We train racing drivers and try car set-ups for single-seater teams. We need a driving simulator: a real cockpit inside a closed dome, carried on a six-leg motion platform.

1. Two machines a year, one to a hall.
2. Payload 500 kg: cockpit, driver, screen and projectors.
3. Travel from mid height, one direction at a time, at full speed: surge and sway ±0.65 m, heave ±0.55 m, roll and pitch ±15°, yaw ±18°.
4. 1 m/s and 8 m/s² along any straight axis near mid height.
5. The loaded dome must not ring below 15 Hz.
6. It takes our carbon tub: 2.03 m long, 0.74 m wide, 0.81 m high, 85 kg. Six M12 inserts lie in its floor, in two rows 340 mm apart, 130, 660 and 1,580 mm from its back.
7. The driver sees an unbroken picture at least 150° wide.
8. Clear height is 6 m. All motion loads go into a reinforced slab 8 m across. An open pit under the machine needs a rail.
9. The hall crane lifts 2.5 t. The whole installation stays under 6.5 t.
10. Supply: 400 V three-phase, 130 kW, and cooling water at 3 bar. Power, control and cooling plant stands apart and is ordered separately.
11. The hall is clean and carpeted, 15 to 30 °C. Nothing may drip. Use is six hours a day, 200 days a year.
12. The way in is at least 560 mm clear both ways. If the mains or a drive fails, the dome is down within 60 s.
13. Two-channel emergency stops for the driver and at the way in. A leg that overruns must land softly.
14. Price aim: EUR 600,000 each, without that plant. The maker fabricates and machines to order. It can't machine a frame longer than 1.2 m after welding, and two machines a year pay for no moulds or dies.

## Design

**How long a leg must be**

I start with the travel, because it fixes the legs, and the legs fix the height of everything else. I put the feet on a radius of 2,860 mm, in pairs 300 mm apart. The heads go on 2,270 mm, in pairs 240 mm apart, turned by 60°. The floor plates' corners then reach 3.38 m from the centre, inside the slab's 4 m.

At mid stroke a leg measures 3,743 mm from pivot to pivot. The travels asked for need legs from about 3,296 mm (pitch) to 4,200 mm (pitch and yaw), a range of 904 mm. Each end also needs room to stop: 1 m/s at 5 m/s² takes 1²/(2 × 5) = 0.1 m, so the limit switches trip 130 mm before the buffers. That makes 1,164 mm, and I take a stroke of 1,300 mm.

The usual place for the heads is under the platform's floor. A parked leg is 3,093 mm long, so its head can't go low, and the floor would sit above it. At full stroke the roof would then reach 6.10 m, through the ceiling. I carry the dome at its waist instead, with its underside 715 mm below the heads. The roof then tops out at 5.39 m, and the driver's climb is shorter by the same 715 mm.

**What pushes**

I count 2,000 kg for the loaded dome. In a surge of 8 m/s² at mid height, the worst leg needs:

- 4.2 kN for weight: 2,000 × 9.81/(6 × 0.77)
- 8.2 kN for the dome's inertia: 2,000 × 8 × 0.98/(3 × 0.64)
- about 1.8 kN for its own 141 kg rod
- 3.9 kN to spin up screw and rotor, whose 0.05 kg m² feel like 790 kg along the leg

That is about 18 kN. Hydraulic cylinders would give it easily, but they bring oil into a carpeted hall. I use electric ball screws. A 50 mm lead at 1,200 rpm gives 1 m/s; a 20 mm lead would need 3,000 rpm from a long screw. A motor of 220 N m peak then gives 220 × 2π/0.05 × 0.9 = 24.9 kN. I rate the leg at 24.8 kN, and at 12.4 kN continuously. Two angular contact bearings 7310 take the thrust.

A motor beside the tube would shorten the leg, but would put a belt between motor and screw. I set motor, brake and encoder in line at the foot, where hoses and cables move least. Six hours of use a day call for a water jacket. Four O-rings close it, with a drained groove between each two, so a leak shows before it reaches the winding.

With the leg parked, 1.4 m of the 63 mm screw stands free beyond the nut. Such an end whirls at roughly 20 Hz, which is 1,200 rpm, its top speed. A phenolic steady on its tip therefore slides in the rod's bore. That bore also takes the 119 mm body of the ball nut, so the rod is 140 mm outside with a 10 mm wall. Buckling doesn't set it: at full length the rod's section would carry over 900 kN.

The outer tube is bought in wound carbon, with a liner that the piston runs on. It weighs 16.4 kg, where steel of that size would weigh 83 kg and swing with every move. Piston and plug are shrunk into the rod's assembly, because welding would bend a ground rod.

**Joints and overruns**

The rod may twist in its tube, so each end needs only a universal joint. At the foot, one bearing block stands outboard of both legs and leaves the inner side free for them to swing. The price is an overhung trunnion. At peak thrust its 80 mm journal sees 24.8 kN × 203 mm/50,300 mm³ = 100 MPa, in 42CrMo4 that yields at 650 MPa. Fatigue at its fillet and a 60 kN landing on the buffers aren't in that sum, and still need one. At the head, each cross runs in bearings on both sides, between a 60 mm and a 40 mm aluminium plate of a bolted node box. Dowels, reamed through the assembled plates, keep the seats in line.

Polyurethane rings end both strokes. Each should take 500 J at 60 kN. Five stop an extending leg with 2,500 J; I estimate 2,240 J if peak thrust stays on to the end. Three catch a parking leg with 1,500 J.

**A dome without moulds**

A moulded shell would be light, but its moulds would fall on two machines a year, and the price rules them out. Steel panels of the same thickness weigh nearly three times as much as aluminium and, by my estimate, would break the crane's limit. So the wall is flat 6 mm aluminium facets, laser cut with windows and stitch welded to 50 mm tubes. The floor is two 10 mm skins 285 mm apart overall, joined by 8 mm truss webs. Flat sheet and sawn tube need only jigs.

The maker can't machine such frames after welding. Their flanges are therefore clamped together and drilled through both when finished. The screen's three rolled panels hang on shim packs of 0 to 12 mm, and their seams are filled and painted in place.

Bearing seats can't be shimmed true, so legs and nodes are machined: turned housings, milled plates, ground journals. Bearings, seals, ball screws, motors, brakes, encoders, projectors, seat, harness and steering motor are bought.

The tub stands on the deck, with its back to an opening 920 mm wide between the bay sides. The driver climbs a ladder anchored to the hall, steps on a tread in the lower skin, and comes up through a lidded hatch.

**Cables, assembly and service**

Each leg has a power cable, a signal cable and two hoses, looped on the floor. Five cables for the dome sag from one node to an outlet outside its sweep. The six legs' plugs are alike at both ends, and so are the three switch cables' at the floor outlet. A mix-up would move the wrong leg or read the wrong limit switch, so each plug must be keyed to its place, with adapter leads for every leg kept for rescue.

The floor plates come first, with blocks and trunnions built in at the bench. Each leg is craned over its trunnion and pinned, with its head on a trestle. The nodes are closed round the crosses, and the finished dome comes down on them in one lift. Grease nipples serve thrust bearings, bush and crosses from outside; the ball nut's nipple faces a plug in the tube when the leg is parked. The terminal cover carries no wire, so it lifts straight off.

**Check against the brief**

- Payload: 500 kg is counted in the 2,000 kg, which put 4.2 kN on a leg at mid height, against 12.4 kN continuous. Met for the legs. The welded dome's strength isn't shown, and must be calculated before release.
- Travel between limit switches: surge 0.77 m, sway 0.78 m, heave +0.65/−0.72 m, roll and pitch 17°, yaw 20°. Met.
- Speed: a leg never moves faster than its head, so 1 m/s is met, with nothing over. Acceleration: 18 kN against 24.8 kN; to be tested with the payload's real centre of gravity.
- Ringing: I estimate about 25 Hz for the dome on rigid legs and 20 Hz for the free bay sides. The legs' own give will lower the first, and I must bring it into the sum before release. To be tested.
- Tub: its 740 mm pass the 920 mm opening, and six M12 bolts, in rows 340 mm apart and 130, 660 and 1,580 mm from its back, match its inserts. Met.
- Closed dome: missed. The roof, the bay and the wall's windows are open. Light covers must close them, and the cooling inside has to be worked out.
- Picture: missed. The screen spans 180° about the dome's axis, or 167° for an eye 200 mm behind it. But two 40 mm posts stand on the driver's side of it, and between them that eye has only about 125° unbroken. They would have to move behind the screen. Whether three projectors fill it without shadows is to be tested.
- Height: 5.39 m, or 5.49 m with the buffers squeezed. Met. Slab: the floor plates end at 3.38 m of its 4 m. Met for place; the anchors' pull on the concrete is still to be calculated. Pit rail: not fully met. It guards only two sides and is 880 mm high, where 1,100 mm is usual. It must rise to 1,100 mm and close the other sides too, clear of the dome and legs.
- Mass: dome about 2.0 t, installation about 5.9 t, before the covers and the added rail. The dome is under the crane's limit. The installation isn't shown to be under its own, as 0.6 t is little to spare on an estimate: all pieces, covers and rail must be added up first, then weighed.
- Supply: six legs at rated thrust and full speed take 74 kW, or 83 kW with the screws' losses, which leaves 47 kW for motors, drives and dome. Met for power. All six at peak thrust would take 165 kW with the same losses, so the drives must cap the sum. I have yet to work out whether 4 l/min a leg at 3 bar cools the motors, and how long screws and bearings last at 1,200 hours a year. Heating over a day and wear over the years are to be tested.
- No drips: there is no hydraulic oil, but this is not fully met. Old grease leaves the thrust bearings at a relief valve under each leg and must be wiped off, and a failed water seal drains through its weep hole. Each valve needs a lidded cup with a vent, and each leg's weep holes a hose to a clear bottle with a float switch that stops the water.
- Way in: 630 × 650 mm. Met.
- Getting down: 1,300 mm at 50 mm/s takes 26 s. Met without mains only if the separate plant includes a battery for the drives. With a failed drive, a helper releases the brakes in turn; I estimate 45 s, to be tested. If two legs of one node are far out and the rest parked, weight alone won't do it, and a sound drive must draw them in. There the 60 s may be missed. The controller must bar such poses, and the helper must let the longest legs down first, or he makes one himself; what travel the bar costs has to be worked out.
- Stops: two-contact buttons on the dash and beside the ladder. Met for the buttons; the relay that reads them belongs to the separate plant.
- Soft landing: outward, to be tested, since I have no force curve for the foam. Inward, missed if a leg is still driven down at full speed and peak thrust: the parking stack can't absorb that and relies on the limit switches. If a leg doesn't slow down past its switch, a two-channel monitor apart from the drive must cut the torque and shut the brakes. Its delay uses up part of the 130 mm, so what still reaches the stack must be tested against 1,500 J.
- Price: not costed. Flat sheet, sawn tube and the absence of moulds serve it.

Two more points stay open. The brake holds 180 N m, about 23 kN at the leg, less than peak thrust, so the monitor must cut the torque first, or the brake must grow. With every buffer squeezed in, I expect only about 1.5 mm between yokes and nodes. The tolerances must be set against that, and the yokes cut back if nothing is left; it must also be checked on the first machine.

The model that follows doesn't have the changes called for above yet, and I won't release it until they are settled.

design.py (build123d, millimetres) builds the pieces and their assembly, and ends with product, the parts list, where each made piece names the folder of its shop programs. Its other words: bodies: what moves as one, the first standing still; joins: how the copies of a body hold; joints: a tree, each at 0 in the pose drawn; stops: copies that meet at the end of a range; loops: pins that close a linkage; couples: gears, screws, belts and cables; cables: drawn only; order: each copy with the way it comes from, and how far; show: about six seconds of the product at work; stands: false if it is held, hung or bolted down; mounted: what a wall, door or bench holds; carries: the load of its use; yearly: how many are made in a year; spec: the ratings, loads, sizes and flows of such a product; drives: what moves each axis; tools: tool points with their payload; tolerances: datums, sizes and fits that matter, by piece. Part 1 of 7:

FILE: design.py
"""Race car driving simulator: a faceted dome on six electric ball screw legs."""

import math
from collections import defaultdict
from functools import cache

from build123d import *


# ---------------------------------------------------------------- the six legs' joints
FOOT_R, FOOT_HALF, FOOT_Z = 2860, 150, 175  # lower joints: radius, half of a pair's spacing, height
HEAD_R, HEAD_HALF, HEAD_Z = 2270, 120, 2155  # upper joints
PLATE_ANGLES, NODE_ANGLES = (0, 120, 240), (60, 180, 300)  # counted from the front, toward +x
STROKE, SCREW_LEAD = 1300, 50

# ---------------------------------------------------------------- standard parts
PITCH = {3: 0.5, 4: 0.7, 5: 0.8, 6: 1, 8: 1.25, 10: 1.5, 12: 1.75, 16: 2, 20: 2.5, 24: 1.5}  # coarse, but for the breathers' M24
CLEAR = {3: 3.4, 4: 4.5, 5: 5.5, 6: 6.6, 8: 9, 10: 11, 12: 13.5, 16: 17.5, 20: 22, 24: 26}
CAP_HEAD = {3: (5.5, 2.5), 4: (7, 3), 5: (8.5, 4), 6: (10, 5), 8: (13, 6), 10: (16, 8), 12: (18, 10), 16: (24, 14), 20: (30, 17)}  # across, key
HEX_HEAD = {10: (16, 6.4), 12: (18, 7.5), 16: (24, 10), 20: (30, 12.5)}  # across flats, high
WASHER = {10: (10.5, 20, 2), 12: (13, 24, 2.5), 16: (17, 30, 3)}  # ISO 7089, 300 HV: bore, outside, thickness
LARGE_WASHER = {8: (8.4, 24, 2), 10: (10.5, 30, 2.5)}  # ISO 7093
TOOTHED_WASHER = {8: (8.4, 15, 0.8), 10: (10.5, 18, 0.9)}  # DIN 6798 A, pressed flat
NIPPLE_THREAD, NIPPLE_TAP, NIPPLE_L = 6, 9, 5.5  # grease nipples DIN 71412 M6: size, tapped depth, length of the thread
PIN_BEARING, CROSS_BEARING, TRUNNION_BEARING = (40, 68, 19), (50, 80, 20), (65, 100, 23)  # 32008 X, 32010 X, 32013 X: bore, outside, width
MAIN_BEARING = (80, 125, 29)  # 32016 X, at the overhung end of a trunnion
THRUST_BEARING, TAIL_BEARING, BALL = (50, 110, 27), (40, 80, 18), 0.3  # 7310 B, 6208, and their balls as a share of outside less bore
PIN_SEAL, CROSS_SEAL, TRUNNION_SEAL, SCREW_SEAL, WIPER = (50, 68, 7), (60, 80, 8), (100, 125, 12), (60, 80, 10), (140, 152, 8)
SLIP, PILOT, TIGHT, SHRUNK, LEAD_IN = 0.04, 0.1, 0.04, 0.08, 1  # play of a pin and of a spigot, interference of a press and of a shrink fit, chamfers
SNUG = 0.02  # interference of a bearing's ring: m5 on the shaft, N7 in the housing
SHIM_T, WAVE_T = 1, 2  # shim packs, chosen at assembly to set a bearing pair; the tail bearing's wave spring as fitted
MAIN_JOURNAL, CROSS_JOURNAL, TRUNNION_JOURNAL, TAIL_JOURNAL = (sizes[0] + SNUG for sizes in (MAIN_BEARING, CROSS_BEARING, TRUNNION_BEARING, TAIL_BEARING))
PIN_JOURNAL = PIN_BEARING[0] - SNUG  # g6: the load stands still on these inner rings, which are clamped, so the pin goes in by hand
PIN_BORE, CROSS_BORE, MAIN_BORE, TRUNNION_BORE, THRUST_BORE = (sizes[1] - SNUG for sizes in (PIN_BEARING, CROSS_BEARING, MAIN_BEARING, TRUNNION_BEARING, THRUST_BEARING))

# ---------------------------------------------------------------- floor plate and bearing block (y from the lower joints, inward)
PLATE_W, PLATE_OUT, PLATE_IN, PLATE_T, PLATE_CORNER = 1020, -490, 510, 40, 30
ANCHORS = [(x, y) for x in (-470, 0, 470) for y in (-435, 40, 460) if (x, y) != (0, 40)]
JACKS = [(x, y) for x in (-340, 340) for y in (-245, 260)]
STUD_L = 85  # the part of an anchor stud above the concrete
BLOCK_W, BLOCK_H, BLOCK_L, BLOCK_NEAR, BLOCK_BORE = 530, 250, 200, 190, 90
BLOCK_SCREWS = [(x, y) for x in (-220, 0, 220) for y in (40, 160)]  # y from the inner face
SINK_D = 44.8  # countersink for ISO 10642 M20
BLOCK_DOWELS = [(-220, 100), (220, 100)]
TRUNNION_SEAT, CAGE_ROOM = 49, (114, 6)  # depth of the inner seat, with the seal; diameter and depth of the room behind it
TRUNNION_NECK, TRUNNION_FLARE, TRUNNION_FILLET, BACKING_T = 80, (70, 130), 5, 7  # a backing ring bridges the fillet: 100 MPa there at peak thrust
CAP_D, CAP_FLANGE, CAP_DOME_D, CAP_H, CAP_PCD = 190, 10, 148, 42, 170
SENSOR_BOX, SENSOR_EAR_T, SENSOR_SCREWS, SENSOR_PLUG = (44, 100, 22), 3, [(0, -58), (0, 58)], (15, 45)  # on top of the block; its plugs' diameter and height
SENSOR_PLUG_Y, SENSOR_OUTLET_X, SENSOR_CABLE_D = 22, 12, 8

# ---------------------------------------------------------------- universal joints, alike at both ends of a leg
YOKE_W, YOKE_T, YOKE_GAP, YOKE_THROAT, YOKE_BASE, YOKE_FILLET = 150, 100, 90, 95, 150, 12
YOKE_SCREWS = [(x, y) for x in (-20, 20) for y in (-33, 33)]
YOKE_PILOT_D, YOKE_PILOT_H = 40, 6
EYE_D, EYE_L, EYE_W, EYE_CHAMFER, EYE_ROOT, EYE_LAND, EYE_BORE = 130, 100, 88, 12, 4, 17, 60
PIN_HEAD_D, PIN_HEAD_T, PIN_END, PIN_COUNTERBORE = 64, 8, 64, (20, 13)
SPANNER_PCD, SPANNER_HOLE = 44, (6, 6)  # a face spanner holds the sleeve
CONE_SET, PIN_SPACER_END, PIN_SPACER_D = 0.5, 47, 58  # a cone's small face stands back from its cup's; the spacer's middle keeps it in line in the eye
PIN_SHOULDER = EYE_LAND + PIN_BEARING[2]
CROSS_SHOULDER, TRUNNION_END = 120, 412

# ---------------------------------------------------------------- cylinder: stations from the lower pivot, and diameters
MOTOR_Z, FLANGE_Z, THRUST_Z, TUBE_FOOT_Z, TUBE_Z = 185, 570, 590, 740, 785
TUBE_HEAD_Z, GUIDE_Z, GLAND_Z, STACK_Z = 2530, 2620, 2680, 2699
MOTOR_D, FLANGE_D, TUBE_D, TUBE_WALL, TUBE_L, COLLAR_D = 230, 280, 250, 8, 1800, 268
FOOT_PCD, FOOT_SCREWS, FLANGE_PCD, FLANGE_SCREWS, GLAND_PCD, GLAND_SCREWS = 208, 8, 256, 12, 251, 8
TUBE_FOOT_TOP, TUBE_FOOT_TIP_D, TUBE_END_D, BOND_GAP = 850, 260, 249.4, 0.3
GREASE_Z, GREASE_PLUG = 768, 20  # in line with the ball nut's nipple when the leg has sunk 10 into its parking buffer
RING_D, RING_BORE, RING_T, DISC_D, DISC_T, STACK_COUNT = 226, 156, 28, 234, 5, 3  # parking buffer
# Every buffer ring has 21000 mm2 and takes 500 J at 60 kN, squeezed by 60%: 1500 J in 50 for the parking stack, 2500 J in 84 for the one that ends the stroke.
STROKE_RING, STROKE_DISC, STROKE_RINGS, RING_SQUEEZE = (150, 222, RING_T), (146, 224, 10), 5, 0.6  # bore, outside, thickness
BUFFER_L = STROKE_RINGS * RING_T + (STROKE_RINGS + 1) * STROKE_DISC[2]
PARK_TRAVEL, OVERRUN = (count * RING_T * RING_SQUEEZE for count in (STACK_COUNT, STROKE_RINGS))
LIMIT_LEAD = 130  # the limit switches trip this far before the buffers
STACK_TOP = STACK_Z + STACK_COUNT * (RING_T + DISC_T)
STRAP_STATIONS, SWITCH_CABLE_D = (1100, 1680, 2230), 6
MOTOR_STRAPS, MOTOR_STRAP_TURN = (170, 470), 50  # these two hold the switch cable beside the terminal box
SWITCH_Z, SWITCH_GAP = STACK_TOP, 2  # the park switch closes as the striker ring covers its axis, on touching the buffer
BREATHER_Z, BREATHERS, AIR_PCD, AIR_HOLE = 2650, 4, 212, 18
SWITCH_BAR_W, SWITCH_BAR_T, SWITCH_BAR_L, SWITCH_BAR_Z, SWITCH_BAR_SCREWS = 32, 10, 200, 2624, (12, 42)
BOX_FLAT, BOX_Z, BOX_L, BOX_W, BOX_H, BOX_ROOM = 107, 320, 240, 80, 50, (200, 64, 11)  # terminal box; its room's length, width and corners
BOX_SCREWS = [(x, y) for x in (-111, 111) for y in (-31, 31)]
COVER_L, COVER_T, COVER_SCREWS = 212, 3, [(x, y) for x in (-98, 98) for y in (-35, 35)]
POWER_PORT, SIGNAL_PORT, LEAD_HOLE = 5, -85, 22  # holes into the housing, along the box
POWER_SOCKET_X, SIGNAL_SOCKET_X, TERMINAL_X, BOARD_X, SOCKET_FLANGE_T = -66, 20, -30, 66, 3  # along the box
POWER_SOCKET, SIGNAL_SOCKET = (32, 49, 42, 4), (20, 32, 24, 3)  # M40 and M23 flange sockets: hole, flange, screw pitch, screw
TERMINAL, POLES, POLE_Z, TERMINAL_SCREWS, TERMINAL_FOOT = (26, 46, 26), (-16.5, -5.5, 5.5, 16.5), 14, [(0, -11), (0, 11)], 7  # earth and three phases
LEG_BOARD, LEG_BOARD_SCREWS, SPACER_H = (60, 56), [(x, y) for x in (-25, 25) for y in (-23, 23)], 6
LEG_PLUGS = {"trunk": (0, -22), "encoder": (-24, -7), "brake": (-24, 10), "temperature": (24, 0)}
HOSE_STATIONS, HOSE_FACE_D, HOSE_FACE_DEPTH = (410, 520), 26, 1.5  # ports ISO 9974 M12 x 1.5, spot faced for the sealing rings
# motor, brake and encoder
STATOR_D, STATOR_BORE, STATOR_Z, STATOR_L, ROTOR_D, ROTOR_BORE, ROTOR_Z, ROTOR_L = 186, 121, 340, 240, 119, 70, 365, 180
STATOR_PCD, STATOR_SCREWS, STATOR_LEDGE, STATOR_PLAY = 172, 8, 160, 0.16
WEB_Z, WEB_T, BRAKE_D, BRAKE_L, BRAKE_PCD, BRAKE_SCREWS, BRAKE_SEAT, BRAKE_SPIGOT = 290, 23, 160, 58, 140, 6, 38, 3
BRAKE_HUB_L, SEAT_BACK = 44, 1  # the shaft's steps stand back from the faces that the lock nut clamps
ENCODER_D, ENCODER_L, ENCODER_PCD, ENCODER_SEAT, ENCODER_HUB_D = 72, 28, 88, 35, 50
TETHER_T, TETHER_W, TETHER_H, TETHER_SPAN = 0.4, 20, 4, 100  # the encoder's stator coupling gives 1 along the shaft and 0.3 across it
SHAFT_Z, SHAFT_BORE, SHAFT_THREAD_L, DRAW_BOLT_Z = 192, 22, 14, 455
KEY_Z, KEY, KEY_IN_SHAFT, KEY_IN_HUB = 268, (10, 8, 32), 5, 3.3  # DIN 6885 A
LEAK_STATIONS, LEAK_LAND, WEEP_D, WATER_Z, WATER_L = (368, 558), 12, 4, 388, 150  # at each end of the water jacket a drained groove lies between two O-rings
O_RING_STATIONS = [z + side * LEAK_LAND for z in LEAK_STATIONS for side in (-1, 1)]
RELIEF_DEPTH, RELIEF_RAMP, PORT_RELIEF_W, GROOVE_W = 1, 3, 16, 6  # every hole breaks into a groove with 18 degree flanks, so that no edge touches a passing O-ring
SENSOR_R, SENSOR_T = 75, 3
# ball screw and its thrust bearings
SCREW_D, SCREW_TOP, TAPER_Z, TAPER_L, TAPER_SMALL, TAPER_LARGE, TIP_STEP, TIP_L = 63, 2400, 545, 75, 40.5, 48, 3, 20.5
THRUST_SEAT_Z, RETAINER_Z, RETAINER_D, RETAINER_T, RETAINER_PCD, THRUST_WEB_Z, THRUST_RELIEF = 641, 700, 170, 20, 142, 600, 96
LOCK_THREAD_Z, ROTOR_SEAL = 625, (80, 100, 10)  # the lower seal runs on the rotor shaft's hub
FEED_Z, DRAIN_Z, FEED_R, FEED_HOLE, FEED_SLOT = 685, 622, 68, 5, (8, 3)  # grease goes in above the bearings and out below them
PORT_THREAD, PORT_PITCH, PORT_TAP = 10, 1, 10
NUT_D, NUT_L, NUT_FLANGE_D, NUT_FLANGE_T, NUT_PCD, NUT_PILOT_L, NUT_NIPPLE_H = 120, 180, 165, 25, 142, 40, 20
CHAMBER_D, SPIGOT_H = 200, 10
# rod: depths below the upper pivot, and its guides
ROD_END_NECK, ROD_END_FOOT, PLUG_TOP, ROD_TOP, PISTON_FOOT = 185, 295, 245, 255, 2270
ROD_END_D, ROD_END_NECK_D, ROD_D, ROD_WALL, ROD_PLAY, ROD_VENT_Z = 250, 192, 140, 10, 0.15, 130
# Piston and plug are both shrunk against a shoulder: each holds 74 kN or 4400 N m (46 kN at the loosest fit), against 24.8 kN and 220 N m.
# Their pins are catches, tight in piston or plug alone. The rod's holes leave them 0.75 all round, 0.6 degrees, and a stepped setting pin clocks each part while it is still loose.
ROD_SOCKET, PLUG_SPIGOT, PLUG_SEAT, ROD_PIN, PISTON_PIN_Z, PLUG_PIN_Z = 100, 70, 120.5, (16, 28), 50, 28  # the last two from the rod's ends
STRIKER_BORE, STRIKER_T = 210, 26  # the ring round the rod end's foot
SWITCH_REACH = (COLLAR_D - ROD_END_D) / 2 + SWITCH_BAR_T - SWITCH_GAP
PISTON_D, PISTON_RIM, PISTON_HUB_D, PISTON_L, BAND_W, BAND_SEAT, BAND_PLAY, VENT_PCD, MAGNET_Z, MAGNET_SEAT = 231, 70, 180, 200, 45, 222, 0.4, 200, 58, 221
GUIDE_FOOT, GUIDE_D, GUIDE_BORE, BUSH_D, BUSH_L, BUSH_HOLE = 2523, 190, 146, 150, 120, 4

# ---------------------------------------------------------------- waist node (u across, r outward, from the upper joints)
WAIST_Z, SHELF_T = 2330, 20
NODE_W, NODE_TOP, NODE_TOP_T, NODE_GAP, NODE_BACK = 400, WAIST_Z - SHELF_T / 2 - HEAD_Z, 65, 110, -230
OUTER_T, INNER_T, NODE_DROP, NODE_CORNER, RIB_T = 60, 40, 125, 90, 24
OUTER_SCREWS, OUTER_SCREW_Z, RIB_SCREW_Z = (-165, -75, 75, 165), 140, (-50, -100)
OUTER_RECESS, OUTER_RECESS_Z, OUTER_RECESS_DEPTH, OUTER_RECESS_R, OUTER_DOWELS = 376, 118, 14, 11, (-120, 120)
INNER_DOWELS, DOWEL_DEPTH = (-100, 100), 30  # dowels keep the two plates' seats in line, and carry the legs' thrust
INNER_LOBE, INNER_REBATE, INNER_SCREWS, INNER_RIB_Z = 66, 20, (-150, -50, 50, 150), (50, -40)  # the inner plate hugs its bearings, to let the legs swing
NODE_SCREWS = [(u, r) for u in (-115, 115) for r in (-195, -60, 10)]
NODE_DOWELS, EYE_BOLT_U, EARTH_R = [(u, -60) for u in (-170, 170)], -40, 2466
CHEEK_T, CHEEK_SCREWS, CHEEK_SCREW_Z, CHEEK_DROP, ARCH_R, ARCH_AT = 15, range(-210, 141, 70), 114, 32, 120, -5
NODE_CAP_D, NODE_CAP_T, NODE_CAP_PCD, CROSS_ROOM = 124, 10, 104, (72, 7)  # the room behind a bearing takes its grease

# ---------------------------------------------------------------- dome: levels, stock, and the points where its tubes land
FLOOR_Z, DECK_Z, SILL_Z, TOP_Z = 1440, 1725, 1740, 3140  # underside, top of the deck, top of the sills, underside of the top flange
FLOOR_T, WEB_PLATE_T, FACET_T, FLANGE_T, RIM_T, RIM_H, RIM_WALL = 10, 8, 6, 15, 10, 50, 8
WALL_TUBE, WAIST_BAR = ("tube", 50, 4), ("rect", 60, 50)
WELD_GAP, CORNER_NIP, VENT_D = 0.05, 22, 3  # each welded tube has a vent
FRONT_Y, FLOOR_CORNER_X, FLOOR_R, DECK_NODE_R, DECK_R, SILL_OUT, SILL_IN, FASCIA_H = -850, 1300, 1400, 1690, 1750, 60, 50, 90
DECK_CORNER_X, SILL_BOLT_OUT = 1522, 40  # the nuts on the sills clear the wall that leans over them
KEEL_X, FLOOR_ROWS, FLOOR_BAR = 460, (0, 700), 55  # the floor's long webs, its cross webs, half a bar of its grid
OUTRIGGER_FOOT, OUTRIGGER_TIP = 30, 5  # an outrigger's ends, inside the grid's edge and the deck's line; rim webs and fascias butt on it
NODE_OUTRIGGER_FOOT = 180  # the one under the rear node stands astride the grid's seam
TREAD_W, HATCH_MARGINS, HATCH_CORNER, LID_T, LID_LAP = 90, (100, 70, 95, 145), 70, 8, 30  # the way in: 630 x 650 clear through both skins, with a tread between
HINGE_X, HINGE_BACK, HINGE_H, HINGE_W, KNUCKLE_W, KNUCKLE_D, LEAF_L, LEAF_T = (690, 920, 1150), 14, 17, 90, 50, 16, 44, 4
HINGE_SCREWS, HINGE_PIN_D, HINGE_LUG = [(-15, 32), (15, 32)], 8, 6
LATCH_BACK, LATCH_THREAD, LATCH_FLANGE_T, LATCH_SPINDLE, CAM_T = 35, 20, 4, 10, 4
HATCH_SWITCH_AT, HANDLE_Y, HANDLE_SPAN, HANDLE_H, HANDLE_D = (610, -90), -35, 200, 65, 20
LID_HANDLE_X = 1110  # a bow handle beside the latch, for a whole gloved hand: the lift is 120 N
BAY_X, BAY_T, BAY_FRONT, BAY_BACK, KNEE_X, KNEE_Z, BEAM_WIDTH = 460, 10, -1835, -930, 605, 2090, 90
BEAM_HOLES, BEAM_HOLE_D = (-321, -118, 118, 321), 150
BEAM_SCREWS = [(x, z) for x in (-435, 435) for z in (1695, 1645, 1595)] + [(0, 1695), (0, 1585)]
CHIN_BOLTS, FACE_HOLES = [(557, 2024), (522, 1910), (495, 1796)], [(180, 2437), (163, 2525)]  # across, height
MOUTH_TOP, POST_TOP, BRACE_TOP, STRUT_TOP, WAIST_FRONT = (36, -1818), (880, -1652), (940, -1632), (1022, -1620), (600, -1755)  # x, y
NODE_FACE_TOP, NODE_FACE_FOOT, NODE_SEAM_FOOT, BRACE_FOOT, STRUT_FOOT = (75, 1975), (225, 2455), (485, 2020), (545, 1995), (285, 2422)  # across and out from a node
HANGER_TOP, HANGER_FOOT, STAY_TOP = (502, 1985), (40, DECK_NODE_R), (570, 1975)
SHELF = [(265, 2478), (335, 2435), (520, 2080), (644, 1978), (590, 1903)]
JOINT_TOP_R, JOINT_WAIST_R, INFILL_TOP_R, INFILL_WAIST_R = 1930, 2000, 1940, 2050  # the bolted joint at 90 degrees, and the rear infill
JOINT_OUT, JOINT_IN = (75, 95, 80), (70, 80, 50)  # the flange's width at top, waist and sill
JOINT_BOLTS = [(WAIST_Z, 63)] + [(z, out) for z in (2850, 2710, 2570, 2430, 2200, 2110, 2020, 1930) for out in (33, 63)]  # height, and outside the wall
TOP_EDGE = [(0, 1755, 1875), (29, 1815, 1965), (60, 1895, 2045), (90, 1860, 2005)]  # angle, inner and outer radius of the top flange
BAR_STATIONS, BAR_TUBE, BAR_HALF, BAR_END_L, BAR_EYE_X, EYE_T, LUG_T = (-1800, -975), ("tube", 45, 3), 290, 75, 425, 21, 20
GUIDE_HALF, GUIDE_BARS = 50, [(2430, 2490), (2530, 2460), (2610, 2380), (2655, 2275)]  # cable guide: radius, height
GUIDE_TOP = [(2345, 2535), (2470, 2555), (2600, 2480), (2680, 2340), (2690, 2235)]
GUIDE_UNDER = [(2640, 2225), (2580, 2315), (2480, 2341)]
CLAMP_AT, CLAMP, CLAMP_SCREWS = (2392, 2517), (22, 46), (-16, 16)  # strain relief between the guide's cheeks
BUNDLE, BUNDLE_PITCH = (12, 16, 12, 8, 10), 17  # the five cables to the dome
LAMP_SHARE, LAMP = 0.45, (34, 18, 12)  # marker lamps, along the waist tubes

# ---------------------------------------------------------------- roof
ROOF_Z = TOP_Z + FLANGE_T + RIM_T
BAY_ANGLES, BEAM_ANGLES = (0, 60, 300), (120, 150, 180, 210, 240)
ROOF_RIB_U, ROOF_RIB_T, PEAK, RIDGE, RIB_CAP = 275, 10, (1630, 3510), (800, 3670), ("rect", 8, 55)
FRONT_RIB_FOOT, SIDE_RIB_FOOT = (1805, 3300), (1920, 3270)
RIB_WINDOWS = [[(1490, 3480), (1610, 3455), (1610, 3250), (1490, 3270)], [(1200, 3535), (1420, 3495), (1420, 3350), (1200, 3350)],
               [(900, 3595), (1130, 3550), (1130, 3340), (900, 3370)], [(610, 3615), (830, 3605), (830, 3380), (610, 3410)]]
GUSSET_R, GUSSET_TOP = 1660, [(945, 3205), (470, 3395), (ROOF_RIB_U + ROOF_RIB_T / 2, 3395)]
GUSSET_WINDOWS = [[(500, 3215), (500, 3345), (600, 3305), (600, 3215)], [(640, 3215), (640, 3290), (830, 3215)]]
HUB_R, HUB_WALL, HUB_Z, HUB_TOP, HUB_PLATE_T, HUB_POST = 600, 6, 3360, 3670, 12, 120
ROOF_BEAM, BEAM_HUB_Z, BEAM_END = ("box", 80, 60, 3, 6), 3410, (1925, 3215)
PROJECTOR, PROJECTOR_TILT, TRAY_BACK, TRAY_L, TRAY_T = (400, 440, 185), 12, (1640, 3325), 440, 8
PROJECTOR_SCREWS = [(x, y) for x in (-150, 150) for y in (70, 370)]
KEYPAD_AT = (130, 95)  # on its left side: from the back, and high
SPEAKER, SPEAKER_R, SPEAKER_Z = (320, 200, 200), 1180, 2950
SPEAKER_STAY_R, SPEAKER_STAY_Z, SPEAKER_STAY_H = 1160, (2985, 3285), 40  # from the hanger across to the bay's other rib: radius, heights of its ends, their length
EXTENDER, EXTENDER_AT = (180, 50, 130), (397, 3325)

# ---------------------------------------------------------------- screen and cockpit
SCREEN_ANGLES, SCREEN_R, SCREEN_T, SCREEN_Z, SCREEN_TOP, SCREEN_SPAN = (120, 180, 240), 1740, 3, 1920, 3100, 59.9
SCREEN_RIB_T, SCREEN_LIP, SCREEN_LEDGE, SCREEN_FOOT_R, SCREEN_FOOT_ANGLE, SCREEN_POST_ANGLE, HANGER_R, HANGER_SCREW = 20, 55, 175, 1595, 20, 111, 1710, 60
# Each screen is set where it hangs free: shim packs of 0 to 12 at hanger and feet take up the weldments' height, wide holes 3 and 4 sideways.
SCREEN_SHIM, SCREEN_SHIM_T, RIB_HOLE, FOOT_HOLE, SCREEN_FOOT_TAP = 35, 6, 14, 18, 30
SEAM_ANGLES, SEAM_SPAN, SEAM_W, SEAM_GLUE = (150, 210), 2, 3, 0.1  # a strip backs each seam, which is filled, sanded and painted in place
TUB_ROWS = [(-780, 330, 2410), (-560, 345, 2560), (-340, 355, 2540), (-100, 360, 2370), (350, 350, 2345), (750, 295, 2335), (1050, 240, 2290), (1250, 205, 2250)]  # y, half width, top
TUB_BACK, TUB_NOSE, TUB_CROWN, TUB_WALL = TUB_ROWS[0][0], TUB_ROWS[-1][0], 2530, 25
TUB_SCREWS = [(x, y) for x in (-170, 170) for y in (-650, -120, 800)]
DASH_Y, DASH_T, WHEEL_Z, WHEEL_HUB_L, STEERING_PCD, WHEEL_PCD = 420, 25, 2160, 65, 165, 50
RELEASE_D, RELEASE_L, RELEASE_FLANGE, RELEASE_SPLINE = 70, 45, 8, (30, 38)  # the wheel comes off for getting in and out
SEAT_Y, SEAT_HALF, SEAT_LUG_T, SEAT_SCREWS = -340, 170, 8, [(x, y) for x in (-192, 192) for y in (120, 520)]
BELT_W, BELT_T, BELT_INSERT, BUCKLE_AT, SHOULDER_Z = 50, 3, 23, (287, 260), 620  # y and z like the seat's
LAP_X, CROTCH_X, CROTCH_Y, SHOULDER_X, PULL_Y, PULL_Z, PULL_HOLE = 210, 28, 400, 60, -540, 470, 6  # anchors, and the tensioners' cables
PEDAL_Y, PEDAL_PLATE_T, PEDAL_PITCH, PEDAL_SCREWS = 1000, 8, 25, [(x, y) for x in (-135, 135) for y in (-125, 25)]  # pads 900 to 1050 from the seat's back
BULKHEAD, BULKHEAD_T, BULKHEAD_FLOOR = [(320, 5), (290, 435), (205, 508)], 30, 8  # half outline, above the deck
BULKHEAD_POCKETS = [[(15, 75), (135, 75), (135, 190), (15, 130)], [(162, 100), (255, 405), (162, 405)], [(180, 75), (298, 75), (273, 380)]]
BULKHEAD_SCREWS = [(x, z) for z in (40, 450) for x in (-110, 110)]
BRACKET, BRACKET_L, BRACKET_SCREWS = ("angle", 40, 80, 8), 80, [(22, -27), (22, 27)]  # the bulkhead's feet
SHAKER_Z, SHAKER_D, SHAKER_L, SHAKER_LUGS = 283, 270, 110, [(x, z) for x in (-135, 135) for z in (-60, 60)]
TENSIONER_X, TENSIONER_Z = 232, 40
HOOP_Y, HOOP_D, HOOP_WALL, HOOP_R, HOOP_TOP, HOOP_PLATE, HOOP_SCREW = -500, 30, 3, 78, 2755, (590, 110, 20), 130
ARCH_Y, ARCH = -600, [(490, DECK_Z), (570, DECK_Z), (570, 2195), (350, 2195), (350, 2065), (450, 2045), (490, 1990)]
IO_AT, IO_BOX, IO_BOARD, IO_GLANDS = (815, 1622), (300, 170, 52), (100, 70), range(-80, 81, 40)
IO_PLUGS, IO_SUPPLY_PLUG = [(x, -27) for x in range(-32, 33, 16)], (42, 12)  # hatch, left and right belt, pedals, stop button
IO_SCREWS, IO_BOARD_SCREWS = [(x, y) for x in (-141, 141) for y in (-76, 76)], [(x, y) for x in (-45, 45) for y in (-30, 30)]

# ---------------------------------------------------------------- guard, rails and ladder; the pit is the building's, so they end at the floor
GUARD_TUBE, GUARD_X, GUARD_Y, GUARD_H, GUARD_SLATS, GUARD_PITCH, GUARD_RUN = ("box", 50, 50, 3, 6), 603, -3470, 660, 5, 61, 340
RAIL_TUBE, RAIL_H, RAIL_MID, RAIL_FOOT, RAIL_FOOT_T = ("box", 30, 30, 3, 5), 865, 400, 100, 8
RAIL_ANCHORS, STOP_BOX_Z, STOP_BOX_SCREWS = [(-36, -36), (36, 36)], 740, (-26, 26)
RAMP_STARTS, RAMP_ANGLE, RAMP_POSTS, RAMP_LOW, RAMP_RISE = [(-2658, -2141), (-3190, -1172)], 27.5, (0, 1060, 2080), 440, 0.2
PIT_POSTS = [(-725, -1080), (152, -1080), (1261, -1080), (1378, -500), (1495, 80)]
LADDER_X, LADDER_Y, LADDER_W, LADDER_H, LADDER_SPREAD, LADDER_RUNGS, LADDER_TUBE = -878, -130, 450, 1150, 220, (270, 570, 870), ("box", 50, 25, 2, 3)
DUCT_AT, OUTLET, UMBILICAL_AT, UMBILICAL_OUTLET = (1900, 450), (280, 620, 150), (4300, -1400), (240, 400, 90)
LOWERING_BOX, LOWERING_AT, LOWERING_PITCH, LOWERING_EAR_T = (80, 280, 65), (-65, 0), 38, 4  # on the umbilical's outlet, outside the dome's sweep
LOWERING_SCREWS = [(0, -150), (0, 150)]
POWER_D, SIGNAL_D, HOSE_D, CORE_D, LEAD_D, EARTH_D = 22, 10, 14, 4.4, 6, 8
LANE, TRUNK_Y, SOCKET_Z, SENSOR_SOCKET_Z, SOCKET_PITCH = 26, 160, 45, 62, 65  # pitch of the cables on the floor; places on the outlets
LEG_SOCKETS = [(SIGNAL_D, 26, 110), (POWER_D, 95, 110), (HOSE_D, 48, 35), (HOSE_D, 108, 35)]  # cable, from its bundle's middle, height: 25 for the fingers round each plug


# ================================================================ modelling helpers
BASE = (Align.CENTER, Align.CENTER, Align.MIN)
HANGING = (Align.CENTER, Align.CENTER, Align.MAX)


def about(angle, u, r, z):
    """The point r out from the machine's axis and u to the side, at that angle from the front."""
    c, s = math.cos(math.radians(angle)), math.sin(math.radians(angle))
    return Vector(c * u + s * r, s * u - c * r, z)


def half_section(corners):
    """Half of a turned piece's section, from corners (diameter, z) or (diameter, z, chamfer)."""
    spots, outline = [Vector(c[0] / 2, c[1]) for c in corners], []
    for k, corner in enumerate(corners):
        beside = (spots[k - 1], spots[(k + 1) % len(spots)]) if len(corner) > 2 else ()
        outline += [spots[k] + (other - spots[k]).normalized() * corner[2] for other in beside] or [spots[k]]
    with BuildSketch(Plane.XZ) as section:
        Polygon(*outline, align=None)
    return section.sketch


def ring_section(bore, outside, height, edge=0.0):
    """Half section of a plain ring on z = 0."""
    return half_section([(d, z, edge) if edge else (d, z) for d, z in ((bore, 0), (outside, 0), (outside, height), (bore, height))])


def bolt_circle(pcd, count, z=0.0, first=None, up=True):
    """Places on a face at height z that looks up or down; the first lies half a pitch from +x unless given."""
    angles = [math.radians((180 / count if first is None else first) + 360 * k / count) for k in range(count)]
    return on_face([(pcd / 2 * math.cos(a), pcd / 2 * math.sin(a)) for a in angles], z, up)


def on_face(spots, z=0.0, up=True):
    return [Pos(x, y, z) * Rot(0 if up else 180, 0, 0) for x, y in spots]


def facing(spot, normal):
    return Plane(spot, z_dir=normal).location


def drilled(places, d, depth):
    """Plain holes."""
    with Locations(*places):
        Cylinder(d / 2, depth, align=HANGING, mode=Mode.SUBTRACT)


def tapped(places, size, depth):
    """Blind metric threads, drilled two pitches deeper."""
    drilled(places, size, depth)
    drilled(places, size - PITCH[size], depth + 2 * PITCH[size])


def grease_way(places, depth):
    """A nipple's thread, with its tapping drill run on to that depth."""
    drilled(places, NIPPLE_THREAD, NIPPLE_TAP)
    drilled(places, NIPPLE_THREAD - PITCH[NIPPLE_THREAD], depth)


def relief_section(bore, z, width):
    """Half section of a shallow groove with sloping flanks in a bore."""
    floor, mouth = width / 2, width / 2 + RELIEF_RAMP
    return half_section([(0, z - mouth), (bore, z - mouth), (bore + 2 * RELIEF_DEPTH, z - floor), (bore + 2 * RELIEF_DEPTH, z + floor), (bore, z + mouth), (0, z + mouth)])


def radial(d, z, count, first=0):
    """Places evenly round a diameter, looking outward; first is counted from +x."""
    return [Rot(0, 0, first + 360 * k / count) * facing((d / 2, 0, z), (1, 0, 0)) for k in range(count)]


def clipped(outline, a, b, c):
    """The part of a convex outline in which a x + b y >= c."""
    kept = []
    for p, q in zip(outline, outline[1:] + outline[:1]):
        s, t = a * p[0] + b * p[1] - c, a * q[0] + b * q[1] - c
        kept += [p] * (s >= 0) + ([(p[0] + (q[0] - p[0]) * s / (s - t), p[1] + (q[1] - p[1]) * s / (s - t))] if s * t < 0 else [])
    return kept


def inset(corners, margins):
    """A convex outline with each edge moved inward by its margin."""
    corners, middle = list(corners), [sum(c) / len(corners) for c in zip(*corners)]
    outline = corners
    for p, q, margin in zip(corners, corners[1:] + corners[:1], margins if isinstance(margins, tuple) else [margins] * len(corners)):
        a, b = (p[1] - q[1]) / math.dist(p, q), (q[0] - p[0]) / math.dist(p, q)
        sign = math.copysign(1, a * (middle[0] - p[0]) + b * (middle[1] - p[1]))
        outline = clipped(outline, sign * a, sign * b, sign * (a * p[0] + b * p[1]) + margin)
    return outline


def rounded(corners, radius):
    """A convex outline with round corners; an edge too short for its two corners is lost in them."""
    with BuildSketch() as outline:
        Polygon(*inset(corners, radius), align=None)
        offset(amount=radius)
    return outline.sketch


def mirrored(half):
    """A whole outline from its half on +x."""
    return list(half) + [(-x, y) for x, y in reversed(half) if x]


def polar(angle, r, u=0):
    return tuple(about(angle, u, r, 0))[:2]


class Member:
    """A length of stock from a to b. start and end are the normals of its sawn faces; it is symmetric about its own xy plane. holes: (from a, diameter)."""

    def __init__(self, a, b, section, start=None, end=None, side=None, holes=()):
        self.a, self.b, self.section, self.holes, along = a, b, section, holes, (b - a).normalized()
        self.cuts = [Vector(n or along) * math.copysign(1, Vector(n or along).dot(along)) for n in (start, end)]
        self.plane = Plane(a, x_dir=along, z_dir=side or along.cross(Vector(0, 0, 1)))


class Panel:
    """A flat plate about the middle of its thickness, with round-cornered windows and round holes (x, y, diameter)."""

    def __init__(self, plane, outline, thickness, windows=(), radius=0, holes=()):
        self.plane, self.nominal, self.outline, self.thickness = plane, list(outline), list(outline), thickness
        self.windows, self.holes = [(w, radius) for w in windows], list(holes)

    def flat(self, point):
        return tuple(self.plane.to_local_coords(point))[:2]

    def pierce(self, point, way, d):
        """A round hole where a line meets the plate."""
        normal = self.plane.z_dir
        self.holes.append((*self.flat(point + way * (normal.dot(self.plane.origin - point) / normal.dot(way))), d))

    def within(self, point, normal, gap=WELD_GAP):
        """Trims it to the side of a face that the normal points to."""
        n, p = Vector(normal).normalized(), self.plane
        self.outline = clipped(self.outline, n.dot(p.x_dir), n.dot(p.y_dir), gap + abs(n.dot(p.z_dir)) * self.thickness / 2 + n.dot(Vector(point) - p.origin))
        return self

    def between(self, low, high):
        return self.within((0, 0, low), (0, 0, 1)).within((0, 0, high), (0, 0, -1))

    def inward(self, a, b):
        """The direction in the plate, square to the line a to b, toward the plate's middle."""
        middle = self.plane.from_local_coords(tuple(sum(c) / len(self.nominal) for c in zip(*self.nominal)))
        way = self.plane.z_dir.cross(b - a).normalized()
        return way * math.copysign(1, way.dot(middle - a))

    def against(self, *tubes):
        """Trims it to the flanks of round tubes that lie along its edges."""
        for tube in tubes:
            off = [self.plane.to_local_coords(end).Z for end in (tube.a, tube.b)]
            least = max(0, min(map(abs, off)) - self.thickness / 2) if off[0] * off[1] > 0 else 0
            self.within(tube.a, self.inward(tube.a, tube.b), math.sqrt((tube.section[1] / 2 + WELD_GAP) ** 2 - least**2))
        return self

    def seam(self, other, a, b):
        """Trims both plates for a corner weld along a to b."""
        across = self.inward(a, b) - other.inward(a, b)
        other.within(a, -across, WELD_GAP / 2)
        return self.within(a, across, WELD_GAP / 2)

    def nipped(self, size=CORNER_NIP):
        """Cuts the sharp corners off, to clear the beads at the tubes' ends."""
        for k, p in enumerate(corners := [Vector(p) for p in self.outline]):
            ways = [(q - p).normalized() for q in (corners[k - 1], corners[(k + 1) % len(corners)])]
            if ways[0].dot(ways[1]) > 0:
                n = (ways[0] + ways[1]).normalized()
                self.outline = clipped(self.outline, n.X, n.Y, n.dot(p) + size)
        return self

    def window(self, margins, radius):
        self.windows.append((inset(self.nominal, margins), radius))
        return self


def facet(*corners, thickness=FACET_T):
    """A plate through these points, with its z toward the outside of the dome."""
    normal = (corners[1] - corners[0]).cross(corners[2] - corners[0])
    plane = Plane(corners[0], x_dir=corners[1] - corners[0], z_dir=normal * math.copysign(1, normal.dot(corners[0] - Vector(0, 0, WAIST_Z))))
    return Panel(plane, [tuple(plane.to_local_coords(c))[:2] for c in corners], thickness)


def level(z):
    return Plane.XY.offset(z)


def upright(a, b):
    """The vertical plane from a toward b: x runs from a, y is the height above the floor."""
    along = Vector(b[0] - a[0], b[1] - a[1], 0).normalized()
    return Plane((a[0], a[1], 0), x_dir=along, z_dir=along.cross(Vector(0, 0, 1)))


def truss(length, low, high, bays, bar, start=0):
    """Triangular windows that leave a zigzag of bars."""
    x = [start + bar + (length - 2 * bar) * k / (bays + 1) for k in range(bays + 2)]
    levels = (low + bar / 2, high - bar / 2)
    return [inset([(x[k], levels[k % 2]), (x[k + 2], levels[k % 2]), (x[k + 1], levels[1 - k % 2])], bar / 2) for k in range(bays)]


def laser_cut(panel):
    with BuildPart() as plate:
        with BuildSketch():
            Polygon(*panel.outline, align=None)
            for corners, radius in panel.windows:
                add(rounded(corners, radius), mode=Mode.SUBTRACT)
            for x, y, d in panel.holes:
                with Locations((x, y)):
                    Circle(d / 2, mode=Mode.SUBTRACT)
        extrude(amount=panel.thickness / 2, both=True)
    return plate.part


def sawn(member):
    (kind, *size), length, spare = member.section, (member.b - member.a).length, 150
    with BuildPart() as bar:
        with BuildSketch(Plane.YZ.offset(-spare)):
            if kind in ("round", "tube"):
                Circle(size[0] / 2)
            elif len(size) > 3:
                RectangleRounded(size[0], size[1], size[3])
            else:
                Rectangle(size[0], size[1])
            if kind == "tube":
                Circle(size[0] / 2 - size[1], mode=Mode.SUBTRACT)
            elif kind == "box" and len(size) > 3:
                RectangleRounded(size[0] - 2 * size[2], size[1] - 2 * size[2], size[3] - size[2], mode=Mode.SUBTRACT)
            elif kind == "box":
                Rectangle(size[0] - 2 * size[2], size[1] - 2 * size[2], mode=Mode.SUBTRACT)
        extrude(amount=length + 2 * spare)
        for x, normal, keep in zip((0, length), member.cuts, (Keep.TOP, Keep.BOTTOM)):
            split(bisect_by=Plane((x, 0, 0), z_dir=member.plane.to_local_coords(member.a + normal)), keep=keep)
        if kind in ("tube", "box"):
            drilled([facing((length / 2, size[0] / 2, 0), (0, 1, 0))], VENT_D, size[0] / 2)
        for x, d in member.holes:
            drilled(on_face([(x, 0)], size[1] / 2), d, size[1])
    return bar.part


def rolled(radius, thickness, span, height):
    """A rolled strip on z = 0, about the z axis and symmetric to +x; radius is the inner one."""
    with BuildPart() as strip:
        with BuildSketch(Plane.XZ.rotated((0, 0, -span / 2))), Locations((radius, 0)):
            Rectangle(thickness, height, align=(Align.MIN, Align.MIN))
        revolve(revolution_arc=span)
    return strip.part


def sector(inner, outer, span):
    """A piece of a ring, symmetric to +x."""
    ends = [[(r * math.cos(math.radians(a)), r * math.sin(math.radians(a))) for a in (-span / 2, 0, span / 2)] for r in (inner, outer)]
    with BuildSketch() as outline:
        with BuildLine():
            for arc in ends:
                ThreePointArc(*arc)
            for k in (0, 2):
                Line(ends[0][k], ends[1][k])
        make_face()
    return outline.sketch


# ================================================================ floor plate and lower joints
BLOCK_AXIS = FOOT_Z - PLATE_T
BLOCK_BORES = [(x, BLOCK_AXIS) for x in (-FOOT_HALF, FOOT_HALF)]
BLOCK_CLAMPS = [(x, y - CAP_PCD / 2) for x, y in BLOCK_BORES]  # under the caps, for the screws that hold the block while it is bored
BLOCK_TOP = Pos(0, BLOCK_H, BLOCK_L / 2) * Rot(-90, 0, 0)


def seat_mouths(part, d, z):
    return [e for e in part.edges().filter_by(GeomType.CIRCLE) if abs(e.radius - d / 2) < 0.01 and abs(e.center().Z - z) < 0.01]


def under_block(spots):
    return [(x, -BLOCK_NEAR - y) for x, y in spots]


@cache
def make_floor_plate():
    with BuildPart() as plate:
        with BuildSketch(), Locations((0, (PLATE_OUT + PLATE_IN) / 2)):
            RectangleRounded(PLATE_W, PLATE_IN - PLATE_OUT, PLATE_CORNER)
        extrude(amount=PLATE_T)
        drilled(on_face(ANCHORS, up=False), 25, PLATE_T)  # M24 anchors
        drilled(on_face(JACKS, up=False), 20, PLATE_T)  # M20 levelling screws
        drilled(on_face(under_block(BLOCK_SCREWS), up=False), CLEAR[20], PLATE_T)
        with Locations(*on_face(under_block(BLOCK_SCREWS), up=False)):
            Cone(0, SINK_D / 2, SINK_D / 2, align=HANGING, mode=Mode.SUBTRACT)
        drilled(on_face(under_block(BLOCK_DOWELS), up=False), 16, PLATE_T)
    return plate.part


@cache
def make_bearing_block():
    """Stands on y = 0; z runs outward from its inner face."""
    with BuildPart() as block:
        with BuildSketch() as outline:
            Rectangle(BLOCK_W, BLOCK_H, align=(Align.CENTER, Align.MIN))
            fillet(outline.vertices().group_by(Axis.Y)[-1], BLOCK_H - BLOCK_AXIS)
        extrude(amount=BLOCK_L)
        drilled(on_face(BLOCK_BORES, BLOCK_L), BLOCK_BORE, BLOCK_L)
        drilled(on_face(BLOCK_BORES, BLOCK_L), TRUNNION_BORE, TRUNNION_BEARING[2])
        drilled(on_face(BLOCK_BORES, up=False), MAIN_BORE, TRUNNION_SEAT)
        drilled(on_face(BLOCK_BORES, TRUNNION_SEAT, up=False), *CAGE_ROOM)
        chamfer(seat_mouths(block, MAIN_BORE, 0) + seat_mouths(block, TRUNNION_BORE, BLOCK_L), LEAD_IN)
        tapped([Pos(*bore) * hole for bore in BLOCK_BORES for hole in bolt_circle(CAP_PCD, 3, BLOCK_L, first=90)], 8, 18)
        tapped([facing((x, 0, z), (0, -1, 0)) for x, z in BLOCK_SCREWS], 20, 38)
        drilled([facing((x, 0, z), (0, -1, 0)) for x, z in BLOCK_DOWELS], 16, 30)
        drilled(on_face(BLOCK_CLAMPS, BLOCK_L), CLEAR[8], BLOCK_L)
        tapped([BLOCK_TOP * spot for spot in on_face(SENSOR_SCREWS)], 4, 10)
    return block.part


@cache
def make_block_cap():
    with BuildPart() as cap:
        revolve(half_section([(104, 0, LEAD_IN), (CAP_D, 0), (CAP_D, CAP_FLANGE, 1), (CAP_DOME_D, CAP_FLANGE), (CAP_DOME_D, CAP_H, 5), (0, CAP_H),
                              (0, CAP_H - 10), (104, CAP_H - 10)]))
        drilled(bolt_circle(CAP_PCD, 3, CAP_FLANGE, first=90), CLEAR[8], CAP_FLANGE)
    return cap.part


def cut_eye():
    """The flats and the two bearing seats of a second pivot, along x."""
    sides = [facing((side * EYE_W / 2, 0, 0), (side, 0, 0)) for side in (1, -1)]
    with Locations(*sides):
        Box(EYE_D, EYE_D, EYE_D, align=BASE, mode=Mode.SUBTRACT)
        Cone(PIN_BORE / 2 - LEAD_IN, PIN_BORE / 2 + LEAD_IN, 2 * LEAD_IN, align=HANGING, mode=Mode.SUBTRACT)
    drilled(sides, PIN_BORE, EYE_W / 2 - EYE_LAND)
    drilled(sides[:1], EYE_BORE, EYE_W)


MAIN_END, OUTER_START = BLOCK_NEAR + TRUNNION_SEAT, BLOCK_NEAR + BLOCK_L - TRUNNION_BEARING[2] - 2  # between the journals the shank tapers
TRUNNION_SHOULDER = MAIN_END - MAIN_BEARING[2] - BACKING_T
TRUNNION_THREAD = (65, 2, TRUNNION_END, BLOCK_NEAR + BLOCK_L - 4)  # for a lock nut GUK M65 x 2
TRUNNION_SECTION = [(0, -EYE_L / 2), (EYE_D, -EYE_L / 2, EYE_CHAMFER), (EYE_D, EYE_L / 2, EYE_CHAMFER), (TRUNNION_NECK, EYE_L / 2, EYE_ROOT), (TRUNNION_NECK, TRUNNION_FLARE[0]),
                    (TRUNNION_SEAL[0], TRUNNION_FLARE[1]), (TRUNNION_SEAL[0], TRUNNION_SHOULDER, LEAD_IN), (MAIN_JOURNAL, TRUNNION_SHOULDER), (MAIN_JOURNAL, MAIN_END),
                    (MAIN_BEARING[0] - 2, MAIN_END + 2), (TRUNNION_BEARING[0] + 2, OUTER_START), (TRUNNION_JOURNAL, OUTER_START), (TRUNNION_JOURNAL, TRUNNION_THREAD[3] - 1),
                    (TRUNNION_THREAD[0], TRUNNION_THREAD[3]), (TRUNNION_THREAD[0], TRUNNION_END, 2), (5.8, TRUNNION_END), (0, TRUNNION_END - 5)]  # with its centre hole
CROSS_END = CROSS_SHOULDER + CROSS_BEARING[2] - 1
CROSS_SECTION = [(0, -CROSS_END), (CROSS_JOURNAL, -CROSS_END, LEAD_IN), (CROSS_JOURNAL, -CROSS_SHOULDER), (CROSS_SEAL[0], -CROSS_SHOULDER, LEAD_IN),
                 (CROSS_SEAL[0], -EYE_L / 2, EYE_ROOT), (EYE_D, -EYE_L / 2, EYE_CHAMFER)]
CROSS_SECTION += [(d, -z, *edge) for d, z, *edge in reversed(CROSS_SECTION)]

@cache
def make_trunnion():
    with BuildPart() as trunnion:
        revolve(half_section(TRUNNION_SECTION))
        fillet(seat_mouths(trunnion, MAIN_JOURNAL, TRUNNION_SHOULDER), TRUNNION_FILLET)
        cut_eye()
    return trunnion.part


@cache
def make_backing_ring():
    bore, outside = MAIN_BEARING[0] + PILOT, TRUNNION_SEAL[0] - 2 * LEAD_IN
    with BuildPart() as ring:
        revolve(half_section([(bore, 0, TRUNNION_FILLET), (outside, 0), (outside, BACKING_T), (bore, BACKING_T)]))
    return ring.part


@cache
def make_upper_cross():
    with BuildPart() as cross:
        revolve(half_section(CROSS_SECTION))
        cut_eye()
    return cross.part


@cache
def make_yoke():
    """The pivot lies along x, through the origin."""
    with BuildPart() as yoke:
        with BuildSketch(Plane.YZ):
            Circle(YOKE_T / 2)
            Rectangle(YOKE_T, YOKE_BASE, align=(Align.CENTER, Align.MIN))
        extrude(amount=YOKE_W / 2, both=True)
        with BuildSketch(Plane.XZ), Locations((0, 0)):
            RectangleRounded(YOKE_GAP, 2 * YOKE_THROAT, YOKE_FILLET)
        extrude(amount=YOKE_T, both=True, mode=Mode.SUBTRACT)
        ears = [facing((side * YOKE_W / 2, 0, 0), (side, 0, 0)) for side in (1, -1)]
        drilled(ears, PIN_SEAL[0], YOKE_W / 2)
        with Locations(*ears):
            Cone(PIN_SEAL[0] / 2 - LEAD_IN, PIN_SEAL[0] / 2 + LEAD_IN, 2 * LEAD_IN, align=HANGING, mode=Mode.SUBTRACT)
        drilled(on_face([(0, 0)], YOKE_BASE), YOKE_PILOT_D, YOKE_PILOT_H)
        drilled(on_face(YOKE_SCREWS, YOKE_BASE), CLEAR[16], YOKE_BASE - YOKE_THROAT)
    return yoke.part


@cache
def make_pivot_pin():
    """Its screw clamps shoulder, cone, spacer, cone, shim and sleeve solid; the shim matches that stack to the yoke's width."""
    face, head = -YOKE_W / 2, -YOKE_W / 2 - PIN_HEAD_T
    with BuildPart() as pin:
        revolve(half_section([(CLEAR[12], head), (PIN_HEAD_D, head, 2), (PIN_HEAD_D, face), (PIN_SEAL[0] - SLIP, face), (PIN_SEAL[0] - SLIP, -PIN_SHOULDER, LEAD_IN), (PIN_JOURNAL, -PIN_SHOULDER),
                              (PIN_JOURNAL, PIN_SHOULDER - 1), (PIN_BEARING[0] - SLIP, PIN_SHOULDER), (PIN_BEARING[0] - SLIP, PIN_END, 2), (CLEAR[12], PIN_END)]))
        drilled(on_face([(0, 0)], head, up=False), *PIN_COUNTERBORE)
    return pin.part


PIN_SPACER_SECTION = [(PIN_BEARING[0] + 2 * PILOT, -EYE_LAND - CONE_SET, 0.5), (PIN_SPACER_END, -EYE_LAND - CONE_SET), (PIN_SPACER_END, -12), (PIN_SPACER_D, -6)]
PIN_SPACER_SECTION += [(d, -z, *edge) for d, z, *edge in reversed(PIN_SPACER_SECTION)]


@cache
def make_pin_spacer():
    """Ground to length for its pair of bearings."""
    with BuildPart() as spacer:
        revolve(half_section(PIN_SPACER_SECTION))
    return spacer.part


@cache
def make_pivot_sleeve():
    face = YOKE_W / 2
    with BuildPart() as sleeve:
        revolve(half_section([(PIN_BEARING[0], PIN_SHOULDER + SHIM_T, 0.5), (PIN_SEAL[0] - SLIP, PIN_SHOULDER + SHIM_T, LEAD_IN), (PIN_SEAL[0] - SLIP, face), (PIN_HEAD_D, face), (PIN_HEAD_D, face + PIN_HEAD_T, 2),
                              (12, face + PIN_HEAD_T), (12, PIN_END + 3), (PIN_BEARING[0], PIN_END + 3)]))  # tapped M12
        drilled(bolt_circle(SPANNER_PCD, 2, face + PIN_HEAD_T), *SPANNER_HOLE)
    return sleeve.part


# ================================================================ cylinder
TUBE_BORE = TUBE_D - 2 * TUBE_WALL + 0.5  # the winding mandrel's size
HEAD_BORE = TUBE_BORE + 0.5


@cache
def make_foot_cap():
    top = MOTOR_Z - YOKE_BASE
    with BuildPart() as cap:
        revolve(half_section([(0, 1 - YOKE_PILOT_H), (YOKE_PILOT_D - PILOT, 1 - YOKE_PILOT_H, LEAD_IN), (YOKE_PILOT_D - PILOT, 0), (MOTOR_D, 0, 0.5), (MOTOR_D, top, 0.5),
                              (STATOR_D - PILOT, top), (STATOR_D - PILOT, top + 5, LEAD_IN), (0, top + 5)]))
        drilled(on_face(YOKE_SCREWS, up=False), 16, top + 5)
        drilled(bolt_circle(FOOT_PCD, FOOT_SCREWS, up=False), CLEAR[10], top)
    return cap.part


def on_flat(spots, height=0.0):
    """Places on the motor housing's flat, from (along the leg, across)."""
    return [Plane((-BOX_FLAT - height, y, BOX_Z + x), x_dir=(0, 0, 1), z_dir=(-1, 0, 0)).location for x, y in spots]


def hose_ports():
    return [facing((MOTOR_D / 2 - HOSE_FACE_DEPTH, 0, z), (1, 0, 0)) for z in HOSE_STATIONS]


MOTOR_SECTION = [(d, z - MOTOR_Z, *edge) for d, z, *edge in [
    (STATOR_D, MOTOR_Z, LEAD_IN), (MOTOR_D, MOTOR_Z, 0.5), (MOTOR_D, FLANGE_Z), (FLANGE_D, FLANGE_Z, 1), (FLANGE_D, THRUST_Z, 1),
    (STATOR_D + 2 * RELIEF_DEPTH, THRUST_Z), (STATOR_D, THRUST_Z - RELIEF_RAMP), (STATOR_D, STATOR_Z),
    (STATOR_LEDGE, STATOR_Z), (STATOR_LEDGE, WEB_Z + WEB_T), (TAIL_BEARING[1] + SLIP, WEB_Z + WEB_T), (TAIL_BEARING[1] + SLIP, WEB_Z, LEAD_IN), (STATOR_D, WEB_Z)]]  # the tail bearing floats
MOTOR_RELIEFS = sorted([(z - MOTOR_Z, PORT_RELIEF_W) for z in HOSE_STATIONS] + [(z - MOTOR_Z, GROOVE_W) for z in LEAK_STATIONS])


@cache
def make_motor_housing():
    lower = lambda places: [Pos(0, 0, -MOTOR_Z) * place for place in places]
    with BuildPart() as housing:
        revolve(half_section(MOTOR_SECTION))
        for z, width in MOTOR_RELIEFS:
            revolve(relief_section(STATOR_D, z, width), mode=Mode.SUBTRACT)
        with Locations(*lower(on_flat([(0, 0)]))):
            Box(BOX_L + 4, MOTOR_D, 20, align=BASE, mode=Mode.SUBTRACT)
        drilled(lower(on_flat([(POWER_PORT, 0), (SIGNAL_PORT, 0)])), LEAD_HOLE, 30)
        tapped(lower(on_flat(BOX_SCREWS)), 5, 12)
        tapped(lower(on_flat([(BOARD_X + x, y) for x, y in LEG_BOARD_SCREWS] + [(TERMINAL_X + x, y) for x, y in TERMINAL_SCREWS])), 3, 9)
        drilled(lower(hose_ports()), 12, 24)
        with Locations(*lower(hose_ports())):
            Cylinder(HOSE_FACE_D / 2, 2 * HOSE_FACE_DEPTH, align=BASE, mode=Mode.SUBTRACT)
        drilled([facing((MOTOR_D / 2, 0, z - MOTOR_Z), (1, 0, 0)) for z in LEAK_STATIONS], WEEP_D, 24)  # on the leg's underside
        tapped(bolt_circle(FOOT_PCD, FOOT_SCREWS, up=False), 10, 24)
        drilled(bolt_circle(BRAKE_PCD, BRAKE_SCREWS, WEB_Z - MOTOR_Z, up=False), 8, WEB_T)
        drilled(bolt_circle(STATOR_PCD, STATOR_SCREWS, WEB_Z - MOTOR_Z, up=False), CLEAR[6], STATOR_Z - WEB_Z)
        drilled(bolt_circle(FLANGE_PCD, FLANGE_SCREWS, THRUST_Z - MOTOR_Z), CLEAR[12], THRUST_Z - FLANGE_Z)
    return housing.part


POWER_WALL, SIGNAL_WALL = (Pos(x, -BOX_W / 2) * Rot(90, 0, 0) for x in (POWER_SOCKET_X, SIGNAL_SOCKET_X))


def socket_screws(socket, z=0.0):
    half = socket[2] / 2
    return on_face([(x, y) for x in (-half, half) for y in (-half, half)], z)


@cache
def make_terminal_box():
    """A frame that stays on the motor and carries both sockets. It is alike on both faces, and is turned over for a leg of the other hand."""
    with BuildPart() as box:
        with BuildSketch():
            RectangleRounded(BOX_L, BOX_W, 9)
            RectangleRounded(*BOX_ROOM, mode=Mode.SUBTRACT)
        extrude(amount=BOX_H / 2, both=True)
        drilled(on_face(BOX_SCREWS, BOX_H / 2), CLEAR[5], BOX_H)
        tapped(on_face(COVER_SCREWS, BOX_H / 2) + on_face(COVER_SCREWS, -BOX_H / 2, up=False), 4, 9)
        for wall, socket in ((POWER_WALL, POWER_SOCKET), (SIGNAL_WALL, SIGNAL_SOCKET)):
            drilled([wall], socket[0], BOX_W / 2)
            drilled([wall * spot for spot in socket_screws(socket)], socket[3], BOX_W / 2)
    return box.part


@cache
def make_terminal_cover():
    """No wire is fixed to it."""
    with BuildPart() as cover:
        with BuildSketch():
            RectangleRounded(COVER_L, BOX_W, 4)
        extrude(amount=COVER_T)
        drilled(on_face(COVER_SCREWS, COVER_T), CLEAR[4], COVER_T)
    return cover.part


@cache
def make_leg_board():
    with BuildPart() as board:
        with BuildSketch():
            Rectangle(*LEG_BOARD)
            with Locations(*LEG_BOARD_SCREWS):
                Circle(1.6, mode=Mode.SUBTRACT)
        extrude(amount=1.6)
    return board.part


TAIL_Z = WEB_Z + BRAKE_SPIGOT + WAVE_T
TAIL_SHOULDER = TAIL_Z + TAIL_BEARING[2]
BRAKE_STEP, TAIL_STEP = WEB_Z - BRAKE_HUB_L + SEAT_BACK, WEB_Z + SEAT_BACK
